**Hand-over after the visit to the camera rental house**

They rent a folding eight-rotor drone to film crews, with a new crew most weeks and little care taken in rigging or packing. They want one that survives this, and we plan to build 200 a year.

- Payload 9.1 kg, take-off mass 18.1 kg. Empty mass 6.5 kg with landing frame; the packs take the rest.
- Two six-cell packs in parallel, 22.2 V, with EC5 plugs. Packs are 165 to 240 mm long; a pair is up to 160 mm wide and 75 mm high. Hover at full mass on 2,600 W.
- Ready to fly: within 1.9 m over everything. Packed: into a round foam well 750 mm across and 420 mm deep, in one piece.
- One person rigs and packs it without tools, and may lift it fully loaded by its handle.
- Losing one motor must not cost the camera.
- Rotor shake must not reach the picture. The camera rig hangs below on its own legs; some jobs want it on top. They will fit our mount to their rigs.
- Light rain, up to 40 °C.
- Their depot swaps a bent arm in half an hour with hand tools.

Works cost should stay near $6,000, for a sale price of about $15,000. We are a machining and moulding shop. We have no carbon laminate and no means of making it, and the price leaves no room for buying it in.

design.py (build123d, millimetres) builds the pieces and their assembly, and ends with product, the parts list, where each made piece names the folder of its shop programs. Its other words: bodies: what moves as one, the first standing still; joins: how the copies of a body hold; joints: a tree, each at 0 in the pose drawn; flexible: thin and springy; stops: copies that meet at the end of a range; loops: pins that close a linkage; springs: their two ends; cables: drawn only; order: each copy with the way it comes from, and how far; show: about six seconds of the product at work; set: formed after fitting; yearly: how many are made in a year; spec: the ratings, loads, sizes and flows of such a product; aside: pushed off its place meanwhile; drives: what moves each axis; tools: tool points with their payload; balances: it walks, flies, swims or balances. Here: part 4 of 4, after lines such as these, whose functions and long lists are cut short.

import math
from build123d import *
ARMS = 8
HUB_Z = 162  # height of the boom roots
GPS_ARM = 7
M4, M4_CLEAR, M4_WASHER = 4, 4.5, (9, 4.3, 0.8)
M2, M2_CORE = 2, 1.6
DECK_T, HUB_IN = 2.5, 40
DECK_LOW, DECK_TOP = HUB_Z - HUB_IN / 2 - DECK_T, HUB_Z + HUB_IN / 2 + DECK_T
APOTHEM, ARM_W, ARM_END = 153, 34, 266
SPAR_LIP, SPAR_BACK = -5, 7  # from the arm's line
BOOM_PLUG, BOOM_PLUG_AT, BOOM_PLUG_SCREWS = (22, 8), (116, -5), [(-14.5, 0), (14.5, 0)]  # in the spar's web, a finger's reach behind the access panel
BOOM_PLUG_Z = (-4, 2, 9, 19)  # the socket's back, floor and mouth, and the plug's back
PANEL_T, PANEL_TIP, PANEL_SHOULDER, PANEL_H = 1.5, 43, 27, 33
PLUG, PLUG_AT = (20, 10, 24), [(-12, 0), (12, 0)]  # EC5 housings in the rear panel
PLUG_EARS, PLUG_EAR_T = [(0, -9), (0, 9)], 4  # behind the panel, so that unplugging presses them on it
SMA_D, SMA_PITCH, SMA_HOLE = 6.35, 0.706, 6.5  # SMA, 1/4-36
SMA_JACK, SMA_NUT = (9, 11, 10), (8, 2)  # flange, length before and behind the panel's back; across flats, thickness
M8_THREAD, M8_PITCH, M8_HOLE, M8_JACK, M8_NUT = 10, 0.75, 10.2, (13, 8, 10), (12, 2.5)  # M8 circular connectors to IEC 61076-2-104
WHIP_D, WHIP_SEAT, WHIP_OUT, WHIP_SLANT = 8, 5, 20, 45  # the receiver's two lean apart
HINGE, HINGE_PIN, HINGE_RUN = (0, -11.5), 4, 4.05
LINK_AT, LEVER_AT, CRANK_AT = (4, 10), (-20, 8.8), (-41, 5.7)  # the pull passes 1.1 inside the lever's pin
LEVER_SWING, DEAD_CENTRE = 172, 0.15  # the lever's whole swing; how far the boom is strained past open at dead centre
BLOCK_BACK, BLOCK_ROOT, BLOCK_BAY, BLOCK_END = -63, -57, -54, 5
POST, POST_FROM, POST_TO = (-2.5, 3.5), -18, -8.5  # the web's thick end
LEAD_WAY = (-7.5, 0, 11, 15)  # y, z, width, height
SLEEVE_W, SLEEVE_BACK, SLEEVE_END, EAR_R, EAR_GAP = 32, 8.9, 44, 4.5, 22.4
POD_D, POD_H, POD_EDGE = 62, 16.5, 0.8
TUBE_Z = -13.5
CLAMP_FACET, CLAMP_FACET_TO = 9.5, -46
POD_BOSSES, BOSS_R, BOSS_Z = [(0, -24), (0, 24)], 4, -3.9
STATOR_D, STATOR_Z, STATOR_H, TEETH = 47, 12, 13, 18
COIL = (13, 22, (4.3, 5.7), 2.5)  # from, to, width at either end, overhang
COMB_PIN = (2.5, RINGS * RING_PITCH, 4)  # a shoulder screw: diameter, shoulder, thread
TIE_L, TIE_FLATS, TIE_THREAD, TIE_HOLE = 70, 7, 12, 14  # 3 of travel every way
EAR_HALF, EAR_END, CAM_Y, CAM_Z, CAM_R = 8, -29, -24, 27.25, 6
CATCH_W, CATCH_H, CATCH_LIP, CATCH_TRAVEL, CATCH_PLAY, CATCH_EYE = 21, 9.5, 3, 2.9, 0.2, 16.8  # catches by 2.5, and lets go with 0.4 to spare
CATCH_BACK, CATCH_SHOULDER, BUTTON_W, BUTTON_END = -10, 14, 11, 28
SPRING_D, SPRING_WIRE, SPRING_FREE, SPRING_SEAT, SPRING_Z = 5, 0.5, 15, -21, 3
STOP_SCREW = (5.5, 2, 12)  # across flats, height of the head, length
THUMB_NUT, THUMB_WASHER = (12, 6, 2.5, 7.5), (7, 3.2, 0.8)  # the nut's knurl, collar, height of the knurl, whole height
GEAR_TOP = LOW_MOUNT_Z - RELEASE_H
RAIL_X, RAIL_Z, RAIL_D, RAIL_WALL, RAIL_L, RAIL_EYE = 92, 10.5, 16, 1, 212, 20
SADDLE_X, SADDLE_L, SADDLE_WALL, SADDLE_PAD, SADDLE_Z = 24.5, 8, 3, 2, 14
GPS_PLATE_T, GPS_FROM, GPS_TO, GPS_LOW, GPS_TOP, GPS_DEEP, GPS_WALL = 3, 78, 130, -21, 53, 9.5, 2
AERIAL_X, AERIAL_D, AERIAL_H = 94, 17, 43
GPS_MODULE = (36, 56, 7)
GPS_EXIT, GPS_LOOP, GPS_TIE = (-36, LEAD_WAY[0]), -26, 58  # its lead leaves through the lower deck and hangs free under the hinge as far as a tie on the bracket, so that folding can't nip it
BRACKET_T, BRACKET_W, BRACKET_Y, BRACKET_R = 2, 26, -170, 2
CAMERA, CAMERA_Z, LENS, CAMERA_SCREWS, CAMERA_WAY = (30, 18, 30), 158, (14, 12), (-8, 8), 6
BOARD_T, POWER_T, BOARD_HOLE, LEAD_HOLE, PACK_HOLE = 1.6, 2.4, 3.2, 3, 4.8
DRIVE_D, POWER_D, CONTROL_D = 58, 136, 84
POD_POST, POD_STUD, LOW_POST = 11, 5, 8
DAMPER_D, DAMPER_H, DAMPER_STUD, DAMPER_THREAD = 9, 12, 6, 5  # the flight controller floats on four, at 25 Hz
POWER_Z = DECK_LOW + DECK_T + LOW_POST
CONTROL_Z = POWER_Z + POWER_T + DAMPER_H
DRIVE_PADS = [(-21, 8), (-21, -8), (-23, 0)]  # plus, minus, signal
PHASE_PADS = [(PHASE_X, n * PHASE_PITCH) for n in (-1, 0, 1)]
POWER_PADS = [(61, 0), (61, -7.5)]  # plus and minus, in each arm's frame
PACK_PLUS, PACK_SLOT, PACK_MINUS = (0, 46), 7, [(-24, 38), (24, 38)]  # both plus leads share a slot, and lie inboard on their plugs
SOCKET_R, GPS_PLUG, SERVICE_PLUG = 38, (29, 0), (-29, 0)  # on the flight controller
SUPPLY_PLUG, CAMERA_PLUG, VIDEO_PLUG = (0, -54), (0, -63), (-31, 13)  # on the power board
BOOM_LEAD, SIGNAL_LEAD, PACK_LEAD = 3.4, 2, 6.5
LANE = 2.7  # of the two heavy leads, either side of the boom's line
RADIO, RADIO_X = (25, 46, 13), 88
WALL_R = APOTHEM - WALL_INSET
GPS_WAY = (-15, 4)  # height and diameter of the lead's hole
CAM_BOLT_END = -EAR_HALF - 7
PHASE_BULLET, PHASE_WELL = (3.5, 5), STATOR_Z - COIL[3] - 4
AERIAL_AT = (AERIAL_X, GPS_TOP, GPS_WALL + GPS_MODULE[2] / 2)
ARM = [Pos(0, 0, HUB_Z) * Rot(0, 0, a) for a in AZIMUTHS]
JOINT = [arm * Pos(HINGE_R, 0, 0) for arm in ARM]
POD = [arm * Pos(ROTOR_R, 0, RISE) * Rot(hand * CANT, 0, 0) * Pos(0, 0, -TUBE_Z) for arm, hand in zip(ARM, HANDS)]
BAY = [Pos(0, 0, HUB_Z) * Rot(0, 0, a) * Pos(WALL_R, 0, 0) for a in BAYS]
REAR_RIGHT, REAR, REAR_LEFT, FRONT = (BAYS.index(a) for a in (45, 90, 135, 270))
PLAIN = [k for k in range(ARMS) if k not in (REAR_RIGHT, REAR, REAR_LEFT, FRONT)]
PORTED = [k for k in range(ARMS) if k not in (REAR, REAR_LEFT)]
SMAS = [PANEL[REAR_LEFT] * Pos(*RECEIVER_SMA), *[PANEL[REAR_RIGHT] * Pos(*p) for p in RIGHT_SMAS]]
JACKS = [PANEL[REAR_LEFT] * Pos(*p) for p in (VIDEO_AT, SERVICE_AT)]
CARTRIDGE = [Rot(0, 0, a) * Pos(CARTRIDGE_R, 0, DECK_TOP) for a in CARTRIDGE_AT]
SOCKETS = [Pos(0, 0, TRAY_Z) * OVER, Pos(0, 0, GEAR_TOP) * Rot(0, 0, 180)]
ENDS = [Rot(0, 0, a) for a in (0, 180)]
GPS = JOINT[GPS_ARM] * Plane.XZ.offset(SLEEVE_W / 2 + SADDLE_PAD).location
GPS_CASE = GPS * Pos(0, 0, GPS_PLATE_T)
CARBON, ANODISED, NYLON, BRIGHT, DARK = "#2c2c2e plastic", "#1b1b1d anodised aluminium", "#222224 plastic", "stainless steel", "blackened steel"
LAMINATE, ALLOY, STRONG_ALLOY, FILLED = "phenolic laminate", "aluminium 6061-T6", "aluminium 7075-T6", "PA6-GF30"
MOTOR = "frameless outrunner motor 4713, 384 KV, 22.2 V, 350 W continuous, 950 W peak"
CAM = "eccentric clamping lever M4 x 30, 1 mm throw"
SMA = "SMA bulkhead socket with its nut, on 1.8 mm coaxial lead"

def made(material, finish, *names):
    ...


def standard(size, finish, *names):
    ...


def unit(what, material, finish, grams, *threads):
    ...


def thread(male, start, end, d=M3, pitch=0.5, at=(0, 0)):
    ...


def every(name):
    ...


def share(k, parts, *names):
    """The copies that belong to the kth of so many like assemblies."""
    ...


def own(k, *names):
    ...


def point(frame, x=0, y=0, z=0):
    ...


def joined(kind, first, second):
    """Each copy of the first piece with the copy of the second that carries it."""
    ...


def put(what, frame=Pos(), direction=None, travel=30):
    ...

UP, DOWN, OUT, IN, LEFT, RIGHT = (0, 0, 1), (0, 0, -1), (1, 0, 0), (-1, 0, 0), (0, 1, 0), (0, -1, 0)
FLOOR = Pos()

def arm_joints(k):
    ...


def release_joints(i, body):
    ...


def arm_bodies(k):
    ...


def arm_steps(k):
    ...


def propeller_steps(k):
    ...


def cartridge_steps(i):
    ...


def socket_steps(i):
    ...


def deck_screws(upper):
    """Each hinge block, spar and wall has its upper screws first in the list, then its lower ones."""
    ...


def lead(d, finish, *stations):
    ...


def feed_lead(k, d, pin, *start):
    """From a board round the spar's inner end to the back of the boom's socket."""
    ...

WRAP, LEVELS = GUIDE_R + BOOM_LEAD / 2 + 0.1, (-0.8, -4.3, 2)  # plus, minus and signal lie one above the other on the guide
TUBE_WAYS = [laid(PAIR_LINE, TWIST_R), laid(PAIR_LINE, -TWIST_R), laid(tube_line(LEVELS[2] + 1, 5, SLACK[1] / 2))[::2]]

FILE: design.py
def boom_lead(k, d, pin, level, in_tube, pad):
    """From the boom's plug through the block, round the guide, through sleeve and tube to a pad under the drive board."""
    boom, arm, joint, pod = f"boom {k + 1}", ARM[k], JOINT[k], POD[k]
    (x, z), back, bend = BOOM_PLUG_AT, SPAR_BACK - BOOM_PLUG_Z[3], 13 - pin / 3
    lane, under_board = math.copysign(LANE, pad[1]) if pad[1] else 0, BOSS_Z - BOARD_T - d / 2
    hub_way = [(arm, (x + pin, back, z), RIGHT), (arm, (x + pin + bend, back - bend, level), OUT), (arm, (APOTHEM + 7, LEAD_WAY[0] - 1.5, level), OUT),
               *[(joint, (at, LEAD_WAY[0], level), OUT) for at in (BLOCK_BACK - 4, BLOCK_BAY + 3, POST_FROM + 1)],
               *[(joint * Pos(*HINGE) * Rot(0, 0, a), (0, WRAP, level), OUT) for a in (40, 0)]]
    boom_way = [*[(arm, *station) for station in in_tube], (pod, (CLAMP_FACET_TO - 7, lane, TUBE_Z + 3 + 2 * (not pin)), OUT),
                (pod, (-POD_D / 2 - 1, lane, under_board), OUT), (pod, (*pad, under_board), (1, 0.4 * lane, 0))]
    return lead(d, "black rubber", *[("hub", *station) for station in hub_way], *[(boom, *station) for station in boom_way])


def arm_leads(k):
    arm, pod, boom = ARM[k], POD[k], f"boom {k + 1}"
    board_top, control_top, pins = POWER_Z + POWER_T - HUB_Z, CONTROL_Z + BOARD_T - HUB_Z, (6, -6, 0)  # plus, minus and signal across the boom's plug
    feeds = [feed_lead(k, BOOM_LEAD, pin, ("hub", arm, (x, y, board_top), UP), ("hub", arm, (x + 10, y + 7, board_top + 12), (1, 0.7, 0))) for (x, y), pin in zip(POWER_PADS, pins)]
    feeds.append(feed_lead(k, SIGNAL_LEAD, pins[2], ("hub", arm, (CONTROL_D / 2 - 3, 0, control_top + 2), OUT), ("hub", arm, (POWER_D / 2, 3, control_top + 3), (1, 0.3, 0))))
    booms = [boom_lead(k, *words) for words in zip((BOOM_LEAD, BOOM_LEAD, SIGNAL_LEAD), pins, LEVELS, TUBE_WAYS, DRIVE_PADS)]
    phases = [lead(BOOM_LEAD, "black rubber", (boom, pod, (*pad, PHASE_WELL), UP), (boom, pod, (*pad, STATOR_Z - COIL[3]), UP)) for pad in PHASE_PADS]
    return [*feeds, *booms, *phases]


def hub_leads():
    board_top, control_top, plug_z, gps = POWER_Z + POWER_T, CONTROL_Z + BOARD_T, HUB_Z + PLUG_AT[0][1], f"boom {GPS_ARM + 1}"
    pads = [PACK_MINUS[0], *[(PACK_PLUS[0] + side * PACK_SLOT / 2, PACK_PLUS[1]) for side in (-1, 1)], PACK_MINUS[1]]
    bullets = [x + side * PLUG[0] / 4 for x, _ in PLUG_AT for side in (-1, 1)]
    packs = [lead(PACK_LEAD, "black rubber" if pad in PACK_MINUS else "red rubber", ("hub", FLOOR, (*pad, board_top), UP), ("hub", FLOOR, (pad[0], pad[1] + 22, board_top + 22), LEFT),
                  ("hub", FLOOR, (x, BOOM_PLUG_AT[0] - 4, plug_z + 9), LEFT), ("hub", FLOOR, (x, WALL_R - PANEL_T - PLUG[2] / 2, plug_z), LEFT)) for pad, x in zip(pads, bullets)]
    radios = [lead(2.5, "black rubber", ("hub", end, (CONTROL_D / 2 - 3, 0, control_top + 2), OUT), ("hub", end, (RADIO_X - 12, 0, control_top + 2), OUT), ("hub", end, (RADIO_X, 0, DECK_LOW + DECK_T + RADIO[2]), DOWN)) for end in ENDS]
    supply = lead(2.5, "red rubber", ("hub", FLOOR, (*SUPPLY_PLUG, board_top + 4), UP), ("hub", FLOOR, (0, -SOCKET_R - 2, control_top + 2), LEFT))
    camera = lead(2.5, "black rubber", ("hub", FLOOR, (*CAMERA_PLUG, board_top + 2), RIGHT), ("hub", FLOOR, (0, 15 - WALL_R, CAMERA_Z), RIGHT), ("hub", FLOOR, (0, BRACKET_Y, CAMERA_Z), RIGHT))
    arm, joint = ARM[GPS_ARM], JOINT[GPS_ARM]
    satellite = lead(3, "black rubber", ("hub", FLOOR, (*GPS_PLUG, control_top + 3), (1, -0.5, 1)), ("hub", arm, (110, -14, 9), OUT), ("hub", joint, (BLOCK_BACK - 4, LEAD_WAY[0], 4.6), OUT),
                     ("hub", joint, (BLOCK_BAY + 3, LEAD_WAY[0] - 1, 4.6), (1, -0.3, 0)), ("hub", joint, (GPS_EXIT[0] - 2, LEAD_WAY[0] - 4.5, -3), (0.4, 0, -1)),
                     ("hub", joint, (*GPS_EXIT, (DECK_T - HUB_IN) / 2 - DECK_T), DOWN), ("hub", joint, (GPS_EXIT[0] + 11, -3, GPS_LOOP - 7), (1, 0.1, 0)), ("hub", joint, (*HINGE, GPS_LOOP), (1, -0.4, 0)),
                     (gps, joint, (SADDLE_X, -SLEEVE_W / 2, GPS_LOOP), (1, -0.1, 0.15)), (gps, GPS, (GPS_TIE, GPS_WAY[0] - 2, GPS_PLATE_T / 2), (1, 0, 0.2)),
                     (gps, GPS_CASE, (GPS_FROM - 1, GPS_WAY[0], GPS_DEEP / 2 + 1), OUT), (gps, GPS_CASE, (GPS_FROM + 8, GPS_WAY[0], GPS_DEEP / 2 + 1), OUT), (gps, GPS_CASE, (GPS_FROM + 18, GPS_TOP - GPS_WALL - GPS_MODULE[1], GPS_DEEP / 2 + 1), LEFT))
    return [*packs, *radios, supply, camera, satellite, *panel_leads()]


def panel_leads():
    """The aerials' leads run along the lower deck, one of them under the power board; the video lead and the USB lead go to the service panel."""
    low, end, inner, board_top, control_top = DECK_LOW + DECK_T + 3, RADIO[1] / 2, RADIO_X - RADIO[0] / 2 + 3, POWER_Z + POWER_T, CONTROL_Z + BOARD_T
    ways = [[((-inner, end, low + 5), LEFT), ((2 - inner, 48, low + 4), (-0.2, 1, 0)), ((-92, 76, low + 5), (-0.8, 1, 0.3))],
            [((-inner, end, low), LEFT), ((-60, 39, low), OUT), ((60, 39, low), OUT), ((92, 68, low + 2), (1, 1, 0.2))],
            [((inner, end, low + 5), LEFT), ((inner - 3, 48, low + 4), LEFT), ((82, 84, low + 6), (0.7, 1, 0.3))],
            [((VIDEO_PLUG[0] - 3, VIDEO_PLUG[1], board_top + 2), IN), ((-48, 27, board_top + 5), (-0.4, 1, 0.1)), ((-70, 57, HUB_Z), (-1, 1, 0))],
            [((*SERVICE_PLUG, control_top + 3), (0, 0.6, 1)), ((-34, 26, control_top + 10), (-0.2, 1, 0)), ((-48, 76, control_top + 10), (-0.7, 1, 0))]]
    return [lead(d, "black rubber", *[("hub", FLOOR, *station) for station in route], ("hub", socket, (0, 0, -back), UP))
            for route, socket, (d, back) in zip(ways, SMAS + JACKS, [(1.8, SMA_JACK[2])] * len(SMAS) + [(2.5, M8_JACK[2])] * len(JACKS))]


NUMBERS = range(1, ARMS + 1)
PANELS = {**dict(zip(PLAIN, every("Access panel"))), REAR_RIGHT: "Aerial panel-1", FRONT: "Nose panel-1"}
PANEL_GROUPS = {REAR_RIGHT: "@aerial panel", REAR: "@rear panel", REAR_LEFT: "@service panel", FRONT: "@front panel"}
TRAY_PIECES = ["Battery tray", "Thumb washer", "Thumb nut", "Handle upright", "Handle screw", "Handle grip", "Battery strap", "Strap stud", "Strap washer", "Strap screw"]
GEAR_PIECES = ["Gear plate", "Gear strut", "Strut screw", "Gear rail", "Rail cap", "Cross bar", "Bar screw"]
SOCKET_PIECES = ["Release socket", "Socket screw", "Catch spring", "Cam bolt", "Cam washer", "Cam nut"]

product = {
    "name": "Folding octocopter for cinema cameras",
    "yearly": 200,
    "pieces": {
        **made(LAMINATE, CARBON, "Lower deck", "Upper deck", "Access panel", "Nose panel", "Aerial panel", "Service panel", "Hatch", "Pod cover", "GPS lid", "Nose plate", "Handle grip", "Gear rail"),
        **made(STRONG_ALLOY, "#2c2c2e anodised aluminium", "Upper mount plate", "Lower mount plate", "Battery tray", "Gear plate", "Cross bar", "GPS bracket", "Plug panel"),
        **made(ALLOY, ANODISED, "Hinge block", "Boom sleeve", "Motor pod", "Motor base", "Motor bell", "Release plug", "Release socket", "Handle upright", "Gear strut"),
        **made(STRONG_ALLOY, ANODISED, "Latch lever", "Latch link", "Lower hub plate", "Upper hub plate", "Release catch"),
        **made(ALLOY, "aluminium", "Bearing spacer", "Shaft collar", "Blade sleeve"),
        **made(ALLOY, "#333335 paint", "Boom"),
        **made("aluminium 5052-H32", ANODISED, "Camera bracket", "Hub spar"),
        **made("stainless steel 420", BRIGHT, "Motor shaft", "Hinge pin", "Lever pin"),
        **made("stainless steel 304", BRIGHT, "Catch spring", "Lead anchor"),
        **made(FILLED, NYLON, "Hub wall", "Isolator comb", "Battery stop"),
        **made("acetal (POM)", NYLON, "Lead guide"),
        **made(FILLED, "#4c4c4f plastic", "CCW blade", "CW blade"),
        **made("PA12", NYLON, "GPS saddle", "GPS case"),
        **made("PC", "white plastic", "Light dome"),
        **made("rubber EPDM", "black rubber", "Boom retainer", "Phase seal"),
        **made("silicone", "#4a4a4c rubber", "Battery strap"),
        **made("foam", "black rubber", "Long pad", "Short pad"),
        **made("FR4", "green plastic", "Drive board", "Power board", "Flight controller"),
        **standard("ISO10642 M3x6", DARK, "Wall screw", "Tip screw", "Spar screw", "Board post screw"),
        **standard("ISO10642 M3x8", DARK, "Root screw", "Plug screw", "Socket screw", "Low post screw", "Motor screw"),
        **standard("ISO7380 M3x6", BRIGHT, "Controller screw", "Cover screw", "Camera screw", "Bracket screw", "Pack plug screw", "Boom socket screw", "Case screw"),
        **standard("ISO7380 M3x8", BRIGHT, "Retainer screw", "Retainer block screw"),
        **standard("ISO7380 M3x10", BRIGHT, "Handle screw", "Strut screw", "Bar screw", "Post screw", "Nose screw"),
        **standard("ISO7380 M3x14", BRIGHT, "Lid screw"),
        **standard("ISO7380 M4x12", DARK, "Tie screw"),
        **standard("ISO4762 M3x8", DARK, "Propeller screw"),
        **standard("ISO4762 M3x8", BRIGHT, "Clamp screw"),
        **standard("TAPPING 2.9x9.5", BRIGHT, "Panel screw", "Lower comb screw", "Upper comb screw", "Saddle screw"),
        **standard("TAPPING 2.9x13", BRIGHT, "Collar screw"),
        **standard("ISO10511 M3", BRIGHT, "Blade nut", "Stop nut", "Nose nut"),
        **standard("ISO10511 M4", DARK, "Cam nut"),
        **standard("ISO7089 M4", BRIGHT, "Cam washer"),
        **standard("NYLON M3", "white plastic", "Bolt washer"),
        **standard("INSERT M3x4", "brass", "Wall insert"),
        **standard("CLINCH M3", "zinc steel", "Bracket nut", "Spar nut", "Retainer nut"),
        **standard("ISO2338 3x32", DARK, "Link pin"),
        **standard("ISO2338 4x8", BRIGHT, "Key pin"),
        **standard("DIN6799 4", DARK, "Shaft clip"),
        **standard("BEARING 695", "steel", "Bearing outer ring", "Bearing inner ring"),  # balls and shields are drawn as part of the outer ring
        **standard("FOOT 8x2", "black rubber", "Bump stop"),
        **standard("ORING 3x2", "black rubber", "Blade bumper"),
        "Latch adjuster": unit("socket cap screw M3 x 6, 12.9, with a nylon locking patch to DIN 267-28", "alloy steel 12.9", DARK, 0.7, thread(True, 0, -6)),
        "Adjuster shim": unit("shim rings 3 x 5, stainless, stacked to 1 in steps of 0.05", "stainless steel", BRIGHT, 0.1),
        "Isolator ring": unit("O-ring 12 x 3, polyurethane, 90 Shore A", "polyurethane rubber", "#00c9a0 rubber", 0.4),
        "Isolator pin": unit("precision shoulder screw 2.5 x 25, M2, stainless", "stainless steel", DARK, 1.3, thread(True, 0, -COMB_PIN[2], M2, 0.4)),
        **{name: {**unit("black pop rivet, aluminium, 2.4 mm, for a stack of 1.5 to 3", "aluminium", ANODISED, 0.18), "set": True} for name in ("Sleeve rivet", "Pod rivet")},
        "Wave washer": {**unit("wave spring washer 5.2 x 7.5 x 0.2, four turns crest to crest, 1.8 free, for 5 mm shaft, 12 N at 1.3", "spring steel", "steel", 0.14), "flexible": True},
        "Crank pin": unit("hardened dowel pin 3 m6 x 22, steel, ISO 8734", "hardened steel, 60 HRC", "ground steel", 1.2),
        "Blade bolt": unit("socket cap screw M3 x 20, 12.9, with a plain shank of 11", "alloy steel 12.9", DARK, 1.4, thread(True, -11, -20)),
        "Blade washer": unit("ptfe washer 3.2 x 12 x 0.5", "ptfe", "dark grey plastic", 0.11),
        "Strap washer": unit("large or penny washer ISO7093 M4, 12 x 1, blackened", "steel", DARK, 0.8),
        "Stop screw": unit("hexagon head screw M3 x 12, ISO 4017, stainless", "stainless steel", BRIGHT, 1, thread(True, 0, -STOP_SCREW[2])),
        "Thumb washer": unit("conical spring washer M3, 7 x 3.2 x 0.6, stainless", "stainless steel", BRIGHT, 0.14),
        "Thumb nut": unit("knurled thumb nut M3, 12 across, 7.5 high, stainless", "stainless steel", BRIGHT, 2.9, thread(False, 0, THUMB_NUT[3])),
        "Fold label": unit("printed self-adhesive polyester label 60 x 12, order of folding", "PET", "white plastic", 0.2),
        "Strap screw": unit("shoulder screw 4 x 4, M3, 12.9", "alloy steel 12.9", DARK, 1.5, thread(True, -1.5, -7)),
        "Hinge bush": unit("flanged plain bush 4 x 5.5 x 4, flange 9.5, PEEK compound, 150 MPa", "filled PEEK with solid lubricant", "dark grey plastic", 0.12),
        "Strap stud": unit("shoulder screw 4 x 6, M3, 12.9", "alloy steel 12.9", DARK, 1.7, thread(True, -1.5, -7)),
        "Deck post": unit("hexagon standoff M3 x 40, female-female, 5.5 across flats, aluminium", "aluminium", ANODISED, 2.2, thread(False, 0, 10), thread(False, HUB_IN - 10, HUB_IN)),
        "Low board post": unit("hexagon standoff M3 x 8, female-female, 5.5 across flats, aluminium", "aluminium", "aluminium", 0.5, thread(False, 0, LOW_POST)),
        "Controller damper": unit("hollow silicone damper 9 x 12, M3 stud and insert, 0.15 N/mm", "silicone", "black rubber", 1.2, thread(False, DAMPER_H - DAMPER_THREAD, DAMPER_H), thread(True, 0, -DAMPER_STUD)),
        "Mount tie": unit("hexagon standoff M4 x 70, female-female, 7 across flats, aluminium", "aluminium", ANODISED, 7, *[thread(False, z, z + TIE_THREAD, M4, 0.7) for z in (0, TIE_L - TIE_THREAD)]),
        "Pod post": unit("male-female hexagon standoff M3 x 11 + 5, 5.5 across flats, aluminium", "aluminium", "aluminium", 0.7, thread(False, POD_POST - 6, POD_POST), thread(True, 0, -POD_STUD)),
        "Gap pad": unit("thermal gap pad 10 x 40 x 2, 3 W/m K, 6 kV", "silicone", "grey rubber", 2.3),
        "Stator core": unit(MOTOR, "electrical steel", "steel", 72),
        "Stator winding": unit(MOTOR, "copper", "copper", 34),
        "Phase plug": unit(MOTOR, "PA6", "black plastic", 2),
        "Phase socket": unit("three-pole board socket for 3.5 mm bullets at 7 pitch, 60 A", "PA6", "black plastic", 2),
        "Magnet ring": unit(MOTOR, "steel with neodymium magnets", "#111113 paint", 52),
        "Cam lever": unit(CAM, "aluminium", ANODISED, 6),
        "Cam bolt": unit(CAM, "stainless steel", BRIGHT, 4.5, {"male": True, "d": M4, "pitch": 0.7, "from": [0, CAM_Y, CAM_Z], "to": [CAM_BOLT_END, CAM_Y, CAM_Z]}),
        "Grommet": {**unit("cable grommet 6 x 4 for 1.5 sheet", "rubber", "black rubber", 0.2), "flexible": True},
        "Deck grommet": {**unit("cable grommet 6 x 4 for 2.5 sheet", "rubber", "black rubber", 0.2), "flexible": True},
        "Light pipe": unit("panel light pipe for an 8 hole, 17 long, clear, frosted head", "PC", "clear", 1.3),
        "Hinge grommet": {**unit("oval cable grommet 11 x 15 for a 3 wall", "rubber", "black rubber", 0.4), "flexible": True},
        "Port bung": {**unit("oval blanking grommet 7 x 15 for 1.5 sheet", "rubber", "black rubber", 0.4), "flexible": True},
        "Lead sleeve": unit("silicone cable bush for a 12 hole", "silicone", "black rubber", 0.3),
        "Rail cap": unit("rubber end cap for 16 tube", "rubber", "black rubber", 2.7),
        "Pack plug": unit("EC5 battery plug with two tapped ears, two polarised 5 mm bullets, 120 A, 180 A for 10 s", "PA6", "#1f55b5 plastic", 9, *[thread(False, 0, -PLUG_EAR_T, at=ear) for ear in PLUG_EARS]),
        "Boom socket": unit("keyed panel socket with two tapped ears, two 3.5 mm bullets of 60 A and three signal pins", "PA6", "yellow plastic", 5, *[thread(False, 0, BOOM_PLUG_Z[0], at=ear) for ear in BOOM_PLUG_SCREWS]),
        "Boom plug": unit("keyed cable plug, two 3.5 mm bullets of 60 A and three signal pins", "PA6", "yellow plastic", 3.5),
        "Receiver": unit("2.4 GHz diversity receiver, S.Bus, 5 V 0.1 A", "ABS", "black plastic", 15),
        "Telemetry radio": unit("900 MHz telemetry radio, 5 V 0.5 A", "ABS", "black plastic", 18),
        **{name: unit(SMA, "brass", "gold", grams, thread(male, 0, length, SMA_D, SMA_PITCH)) for name, grams, male, length in (("Aerial socket", 3, True, SMA_JACK[1]), ("Aerial nut", 0.4, False, SMA_NUT[1]))},

        **{name: unit(f"{band} whip aerial with an elbow, SMA plug", "ABS", "black plastic", grams, thread(False, WHIP_SEAT, SMA_JACK[1], SMA_D, SMA_PITCH))
           for name, band, grams in (("Receiver aerial", "2.4 GHz", 7), ("Telemetry aerial", "900 MHz", 9))},
        **{name: unit(f"circular connector M8 A, {pins} pins, panel, rear mount, 60 V, 3 A", "brass, nickel plated", "nickel", 5.7, thread(True, 0, M8_JACK[1], M8_THREAD, M8_PITCH))
           for name, pins in (("Video socket", 3), ("Service socket", 4))},
        "Socket nut": unit("panel nut M10 x 0.75, 12 across flats", "brass, nickel plated", "nickel", 1, thread(False, 0, M8_NUT[1], M8_THREAD, M8_PITCH)),
        "GPS module": unit("satellite receiver and compass module, 5 V 0.15 A, SMA socket", "FR4", "black plastic", 16,
                           {"male": True, "d": SMA_D, "pitch": SMA_PITCH, "from": [AERIAL_X, GPS_TOP, AERIAL_AT[2]], "to": [AERIAL_X, GPS_TOP + 6, AERIAL_AT[2]]}),
        "GPS aerial": unit("helical satellite aerial, SMA plug", "ABS", "black plastic", 11, thread(False, 0, 7, SMA_D, SMA_PITCH)),
        "Pilot camera": unit("pilot's video camera 30 x 30, 12 V 0.1 A", "ABS", "black plastic", 18, *[thread(False, 0, 6, at=(x, 0)) for x in CAMERA_SCREWS])},
    "bodies": {
        "hub": ["Lower deck-1"],
        **{body: members for k in range(ARMS) for body, members in arm_bodies(k).items()},
        "tray": share(0, 1, *TRAY_PIECES) + share(0, 2, *SOCKET_PIECES, "Battery stop", "Stop screw", "Long pad"),
        "gear": share(0, 1, *GEAR_PIECES) + share(1, 2, *SOCKET_PIECES),
        **{f"{body} {part}": share(i, 2, name) for i, body in enumerate(("tray", "gear")) for part, name in (("lever", "Cam lever"), ("catch", "Release catch"))}},
    # Every screw that has neither a lock nut nor a thumb nut and goes into metal gets medium threadlocker, which is not listed as a join
    "joins": [
        *joined("press", "Hinge bush", "Boom sleeve"), *joined("press", "Link pin", "Boom sleeve"), *joined("press", "Crank pin", "Latch lever"),
        *joined("press", "Hinge pin", "Hinge block"), *joined("press", "Lever pin", "Hinge block"),
        *joined("glue", "Boom", "Boom sleeve"), *joined("clamp", "Motor pod", "Boom"), *joined("glue", "Light dome", "Pod cover"),
        *joined("press", "Bearing outer ring", "Motor base"), *joined("press", "Bearing inner ring", "Motor shaft"),  # push fits, the outer with retaining compound: lip, spacer, collar and clip locate them
        *joined("glue", "Stator core", "Motor base"), *joined("glue", "Magnet ring", "Motor bell"), *joined("press", "Motor shaft", "Motor bell"), *joined("snap", "Shaft clip", "Motor shaft"), *joined("press", "Blade bumper", "Lower hub plate"),
        *joined("press", "Key pin", "Release plug"), *joined("press", "Bracket nut", "Camera bracket"), *joined("press", "Spar nut", "Hub spar"), *joined("press", "Retainer nut", "Hub spar"),
        *joined("press", "Boom plug", "Boom socket"), *joined("solder", "Phase socket", "Drive board"), *joined("press", "Phase seal", "Motor pod"),
        *joined("press", "Wall insert", "Hub wall"),  # knurled, and melted in
        *[[pad, "Battery tray-1", "glue"] for pad in share(0, 2, "Long pad")], *[[pad, "Upper mount plate-1", "glue"] for pad in share(1, 2, "Long pad") + every("Short pad")],
        *joined("glue", "Handle upright", "Handle grip"), *joined("glue", "Gear strut", "Gear rail"), *[[cap, f"Gear rail-{n}", "press"] for cap, n in zip(every("Rail cap"), (1, 2, 2, 1))],
        *joined("snap", "Grommet", "Nose panel"), *joined("snap", "Deck grommet", "Lower deck"), *[[bung, PANELS[k], "snap"] for bung, k in zip(every("Port bung"), PORTED)],
        *joined("glue", "Fold label", "Upper deck"), *joined("glue", "Light pipe", "Hatch"), *joined("glue", "Bump stop", "Lower mount plate"),
        *joined("snap", "Hinge grommet", "Hinge block"), *joined("press", "Lead sleeve", "Motor pod"),
        *joined("glue", "Receiver", "Lower deck"), *joined("glue", "Telemetry radio", "Lower deck"), *joined("glue", "GPS module", "GPS case"),  # on foam tape, which peels off
        ["GPS saddle-1", f"Boom sleeve-{GPS_ARM + 1}", "clamp"]],
    "joints": [*[joint for k in range(ARMS) for joint in arm_joints(k)], *release_joints(0, "tray"), *release_joints(1, "gear")],
    "stops": [{"joint": f"latch {n}", "at": 0, "between": [f"Latch lever-{n}", f"Hinge block-{n}"]} for n in NUMBERS],
    "loops": [{"between": [f"link {k + 1}", f"boom {k + 1}"], "at": point(JOINT[k], *LINK_AT), "axis": UP} for k in range(ARMS)],
    "springs": [{"copy": f"Catch spring-{i + 1}", "from": [body, point(SOCKETS[i], SPRING_SEAT, 0, SPRING_Z)], "to": [f"{body} catch", point(SOCKETS[i], CATCH_BACK, 0, SPRING_Z)]} for i, body in enumerate(("tray", "gear"))],
    "drives": [{"joint": f"rotor {n}", "by": [f"Stator core-{n}", f"Magnet ring-{n}"], "rated": 0.7, "peak": 1.4, "speed": 6300 * 6} for n in NUMBERS],
    "tools": [{"on": "Release plug-2", "at": [0, 0, GEAR_TOP], "payload_kg": 9.1}],
    "balances": True,
    # Rails: 22.2 V from two packs in parallel, by two EC5 plugs and 8 AWG leads to the power board; 120 A in hover.
    #   5.7 V 2 A for the flight controller from either of two converters on the power board, through diodes and two pairs of contacts; 12 V 1 A from a third;
    #   3.3 V from a regulator on each other board.
    # Limits: each drive reads its shunt, and keeps to 43 A from the rail and 56 A in a phase (1.4 N m). It reports current and heat to the flight controller,
    #   which allows the sum of 344 A for 10 s and then holds it to the plugs' 240 A.
    # Protection: a 60 A fuse for each boom, so that a shorted drive leaves seven rotors; a 2 A fuse for each converter; a surge diode on the power board and on each drive;
    #   a conformal coat on every board. The packs are the crew's and are not drawn; the flight controller reads their voltage and lands before they run flat.
    # Each motor: its stator's plug meets a socket on the drive board in its pod. That has a twisted pair of 14 AWG leads and a signal lead to a keyed plug in the hub,
    #   whose socket is fed by the power board and, through two optocouplers, by the flight controller. It also lights the dome.
    #   The drive's heat, with its capacitors' 5 W in hover and 27 W for 10 s at the limit, goes by its vias and the gap pad (1.4 K/W) into the pod, which stands in the rotor's wash.
    # Receiver, telemetry radio and GPS module: 5 V from a current-limited regulator each, and data, by one lead each from the flight controller, which carries the inertial sensors
    #   and the barometer. Three coaxial leads go from the radios to their aerials. The flight controller's USB goes to the four-pin socket in the service panel.
    # Camera: 12 V from the power board, which passes its signal and 12 V, behind a 1 A fuse, to the three-pin socket in the service panel for the crew's video transmitter.
    # There are no brakes, encoders or stop button: the transmitter disarms the drives, and pulling both plugs isolates the aircraft.
    "cables": [*[cable for k in range(ARMS) for cable in arm_leads(k)], *hub_leads()],
    # Each arm is wired and tried on the bench, and its plug's housing goes on last; the sheaths and their ties are not drawn. The blades are paired to 0.05 g and each rotor is balanced.
    # The cam levers stand open while the plugs go in, and the latch adjusters are shimmed on the folded booms; none of this is a step here
    "order": [
        *[step for k in range(ARMS) for step in arm_steps(k)],
        *[cartridge_steps(i) for i in range(len(CARTRIDGE))],
        {"group": "upper deck", "steps": [put("Upper deck-1"), put([f"@cartridge {i + 1}" for i in range(len(CARTRIDGE))], FLOOR, UP), put(every("Lower comb screw"), FLOOR, DOWN), put("Fold label-1", FLOOR, UP)]},
        {"group": "upper mount", "steps": [put("Upper mount plate-1"), put("Release plug-1", FLOOR, UP), put(share(0, 2, "Plug screw"), FLOOR, DOWN), put("Key pin-1", FLOOR, RIGHT),
                                           put(every("Mount tie"), FLOOR, DOWN), put(share(0, 2, "Tie screw"), FLOOR, UP),
                                           put(share(1, 2, "Battery stop", "Long pad") + every("Short pad"), FLOOR, UP), put(share(1, 2, "Stop screw"), FLOOR, UP), put(every("Stop nut"), FLOOR, DOWN)]},
        {"group": "lower mount", "steps": [put("Lower mount plate-1"), put("Release plug-2", FLOOR, DOWN), put(share(1, 2, "Plug screw"), FLOOR, UP), put("Key pin-2", FLOOR, RIGHT), put(every("Bump stop"), FLOOR, UP)]},
        {"group": "rear panel", "steps": [put("Plug panel-1"), put(every("Pack plug"), FLOOR, RIGHT), put(every("Pack plug screw"), FLOOR, LEFT)]},
        {"group": "aerial panel", "steps": [put("Aerial panel-1"), put(every("Aerial socket")[1:], BAY[REAR_RIGHT], IN), put(every("Aerial nut")[1:], BAY[REAR_RIGHT], OUT)]},
        {"group": "service panel", "steps": [
            put("Service panel-1"), put(["Aerial socket-1", "Video socket-1", "Service socket-1"], BAY[REAR_LEFT], IN), put(["Aerial nut-1", *every("Socket nut")], BAY[REAR_LEFT], OUT)]},
        {"group": "front panel", "steps": [put("Nose panel-1"), put("Grommet-1", FLOOR, RIGHT)]},
        {"group": "camera", "steps": [
            put("Camera bracket-1"), put(every("Bracket nut"), FLOOR, DOWN), put("Pilot camera-1", FLOOR, RIGHT), put(every("Camera screw"), FLOOR, LEFT), put("Nose plate-1", FLOOR, UP), put(every("Bracket screw"), FLOOR, UP)]},
        {"group": "positioning unit", "steps": [
            put("GPS bracket-1"), put("GPS case-1", GPS, UP), put("GPS module-1", GPS, UP), put("GPS lid-1", GPS, UP), put(every("Lid screw") + every("Case screw"), GPS, UP), put("GPS aerial-1", GPS, LEFT)]},
        socket_steps(0), socket_steps(1),
        {"group": "handle", "steps": [put("Handle grip-1"), put("Handle upright-1", FLOOR, IN), put("Handle upright-2", FLOOR, OUT)]},
        {"group": "tray", "steps": [
            put("Battery tray-1"), put("@socket 1", FLOOR, DOWN), put(share(0, 2, "Socket screw"), FLOOR, UP), put(share(0, 2, "Battery stop", "Long pad"), FLOOR, UP), put(share(0, 2, "Stop screw"), FLOOR, UP),
            put(every("Thumb washer"), FLOOR, DOWN), put(every("Thumb nut"), FLOOR, DOWN),
            put("@handle", FLOOR, UP), put(every("Handle screw"), FLOOR, DOWN), put("Battery strap-1", FLOOR, RIGHT), put("Battery strap-2", FLOOR, LEFT),
            *[put(share(i, 2, *names), FLOOR, side) for i, side in enumerate((RIGHT, LEFT)) for names in (("Strap stud", "Strap washer"), ("Strap screw",))]]},
        {"group": "landing frame", "steps": [
            put("Gear plate-1"), put("@socket 2", FLOOR, UP), put(share(1, 2, "Socket screw"), FLOOR, DOWN), put(every("Gear strut"), FLOOR, DOWN), put(every("Strut screw"), FLOOR, UP),
            put(every("Gear rail"), FLOOR, RIGHT, RAIL_L), put(share(0, 2, "Rail cap"), FLOOR, LEFT), put(share(1, 2, "Rail cap"), FLOOR, RIGHT),
            put("Cross bar-1", FLOOR, RIGHT), put("Cross bar-2", FLOOR, LEFT), put(share(0, 2, "Bar screw"), FLOOR, RIGHT), put(share(1, 2, "Bar screw"), FLOOR, LEFT)]},
        {"group": "airframe", "steps": [
            put("Lower deck-1"), put("Deck grommet-1", FLOOR, DOWN),
            put(every("Low board post") + ["Receiver-1", "Telemetry radio-1"], FLOOR, UP), put(every("Board post screw"), FLOOR, DOWN),
            put("Power board-1", FLOOR, UP), put(every("Controller damper"), FLOOR, UP), put("Flight controller-1", FLOOR, UP), put(every("Controller screw"), FLOOR, UP),
            put([f"@arm {n}" for n in NUMBERS], FLOOR, UP, 60), put([f"@{part} {n}" for part in ("wall", "spar") for n in NUMBERS] + every("Deck post"), FLOOR, UP, 60),
            put(deck_screws(False) + every("Low post screw"), FLOOR, DOWN), *[put(own(k, "Boom plug"), ARM[k], RIGHT, 12) for k in range(ARMS)],
            put("@upper deck", FLOOR, UP, 60), put(deck_screws(True), FLOOR, UP), put(every("Boom retainer"), FLOOR, UP), put(every("Retainer screw") + every("Retainer block screw"), FLOOR, UP),
            put("Hatch-1", FLOOR, UP), put("Light pipe-1", FLOOR, UP), put(every("Post screw"), FLOOR, UP),
            *[step for k in range(ARMS) for step in (put({**PANELS, **PANEL_GROUPS}[k], BAY[k], OUT), put(own(k, "Panel screw"), BAY[k], OUT))],
            *[put(bung, BAY[k], OUT) for bung, k in zip(every("Port bung"), PORTED)],
            *[put(aerial, sma, UP) for aerial, sma in zip(every("Receiver aerial") + every("Telemetry aerial"), SMAS)],
            put("@camera", FLOOR, RIGHT, 50), put(every("Nose screw"), FLOOR, UP), put(every("Nose nut"), FLOOR, DOWN, 10),
            put("@positioning unit", GPS, UP), put(every("Saddle screw"), GPS, UP),
            put("@upper mount", FLOOR, UP, TIE_L + 10), put(every("Upper comb screw"), FLOOR, UP), put("@lower mount", FLOOR, DOWN), put(share(1, 2, "Tie screw"), FLOOR, DOWN)]},
        {"group": "aircraft", "steps": [put("@tray"), {**put("@airframe", FLOOR, DOWN, 50), "aside": {"Release catch-1": [-CATCH_TRAVEL, 0, 0]}}]},
        put("@landing frame"), {**put("@aircraft", FLOOR, UP, 50), "aside": {"Release catch-2": [CATCH_TRAVEL, 0, 0]}},
        *[step for k in range(ARMS) for step in propeller_steps(k)]],
    # All booms are folded a third of the way at a time, in opposite pairs: each needs its neighbour's room, and the weight stays over the landing frame
    "show": [
        {"move": {f"rotor {n}": 1080 for n in NUMBERS}, "seconds": 1.5, "steady": True},
        {"move": {f"blade {n}{side}": turn for n in NUMBERS for side, turn in (("a", 90), ("b", -90))}, "seconds": 0.6},
        {"move": {f"latch {n}": LEVER_SWING for n in NUMBERS}, "seconds": 1.5},
        {"move": {f"latch {n}": 0 for n in NUMBERS}, "seconds": 1.5},
        {"move": {f"blade {n}{side}": 0 for n in NUMBERS for side in "ab"}, "seconds": 0.6},
        {"move": {f"rotor {n}": 2160 for n in NUMBERS}, "seconds": 1.5, "steady": True}],
    "spec": {
        "grams": 6500,
        "volts": 22.2, "watts": 2600,
        "loads": [{"on": "Motor pod-1", "newtons": 41, "way": UP, "at": point(POD[0])}, *[{"on": plug, "newtons": 90, "way": DOWN} for plug in every("Release plug")],
                  {"on": "Handle grip-1", "newtons": 178, "way": UP}]},
}
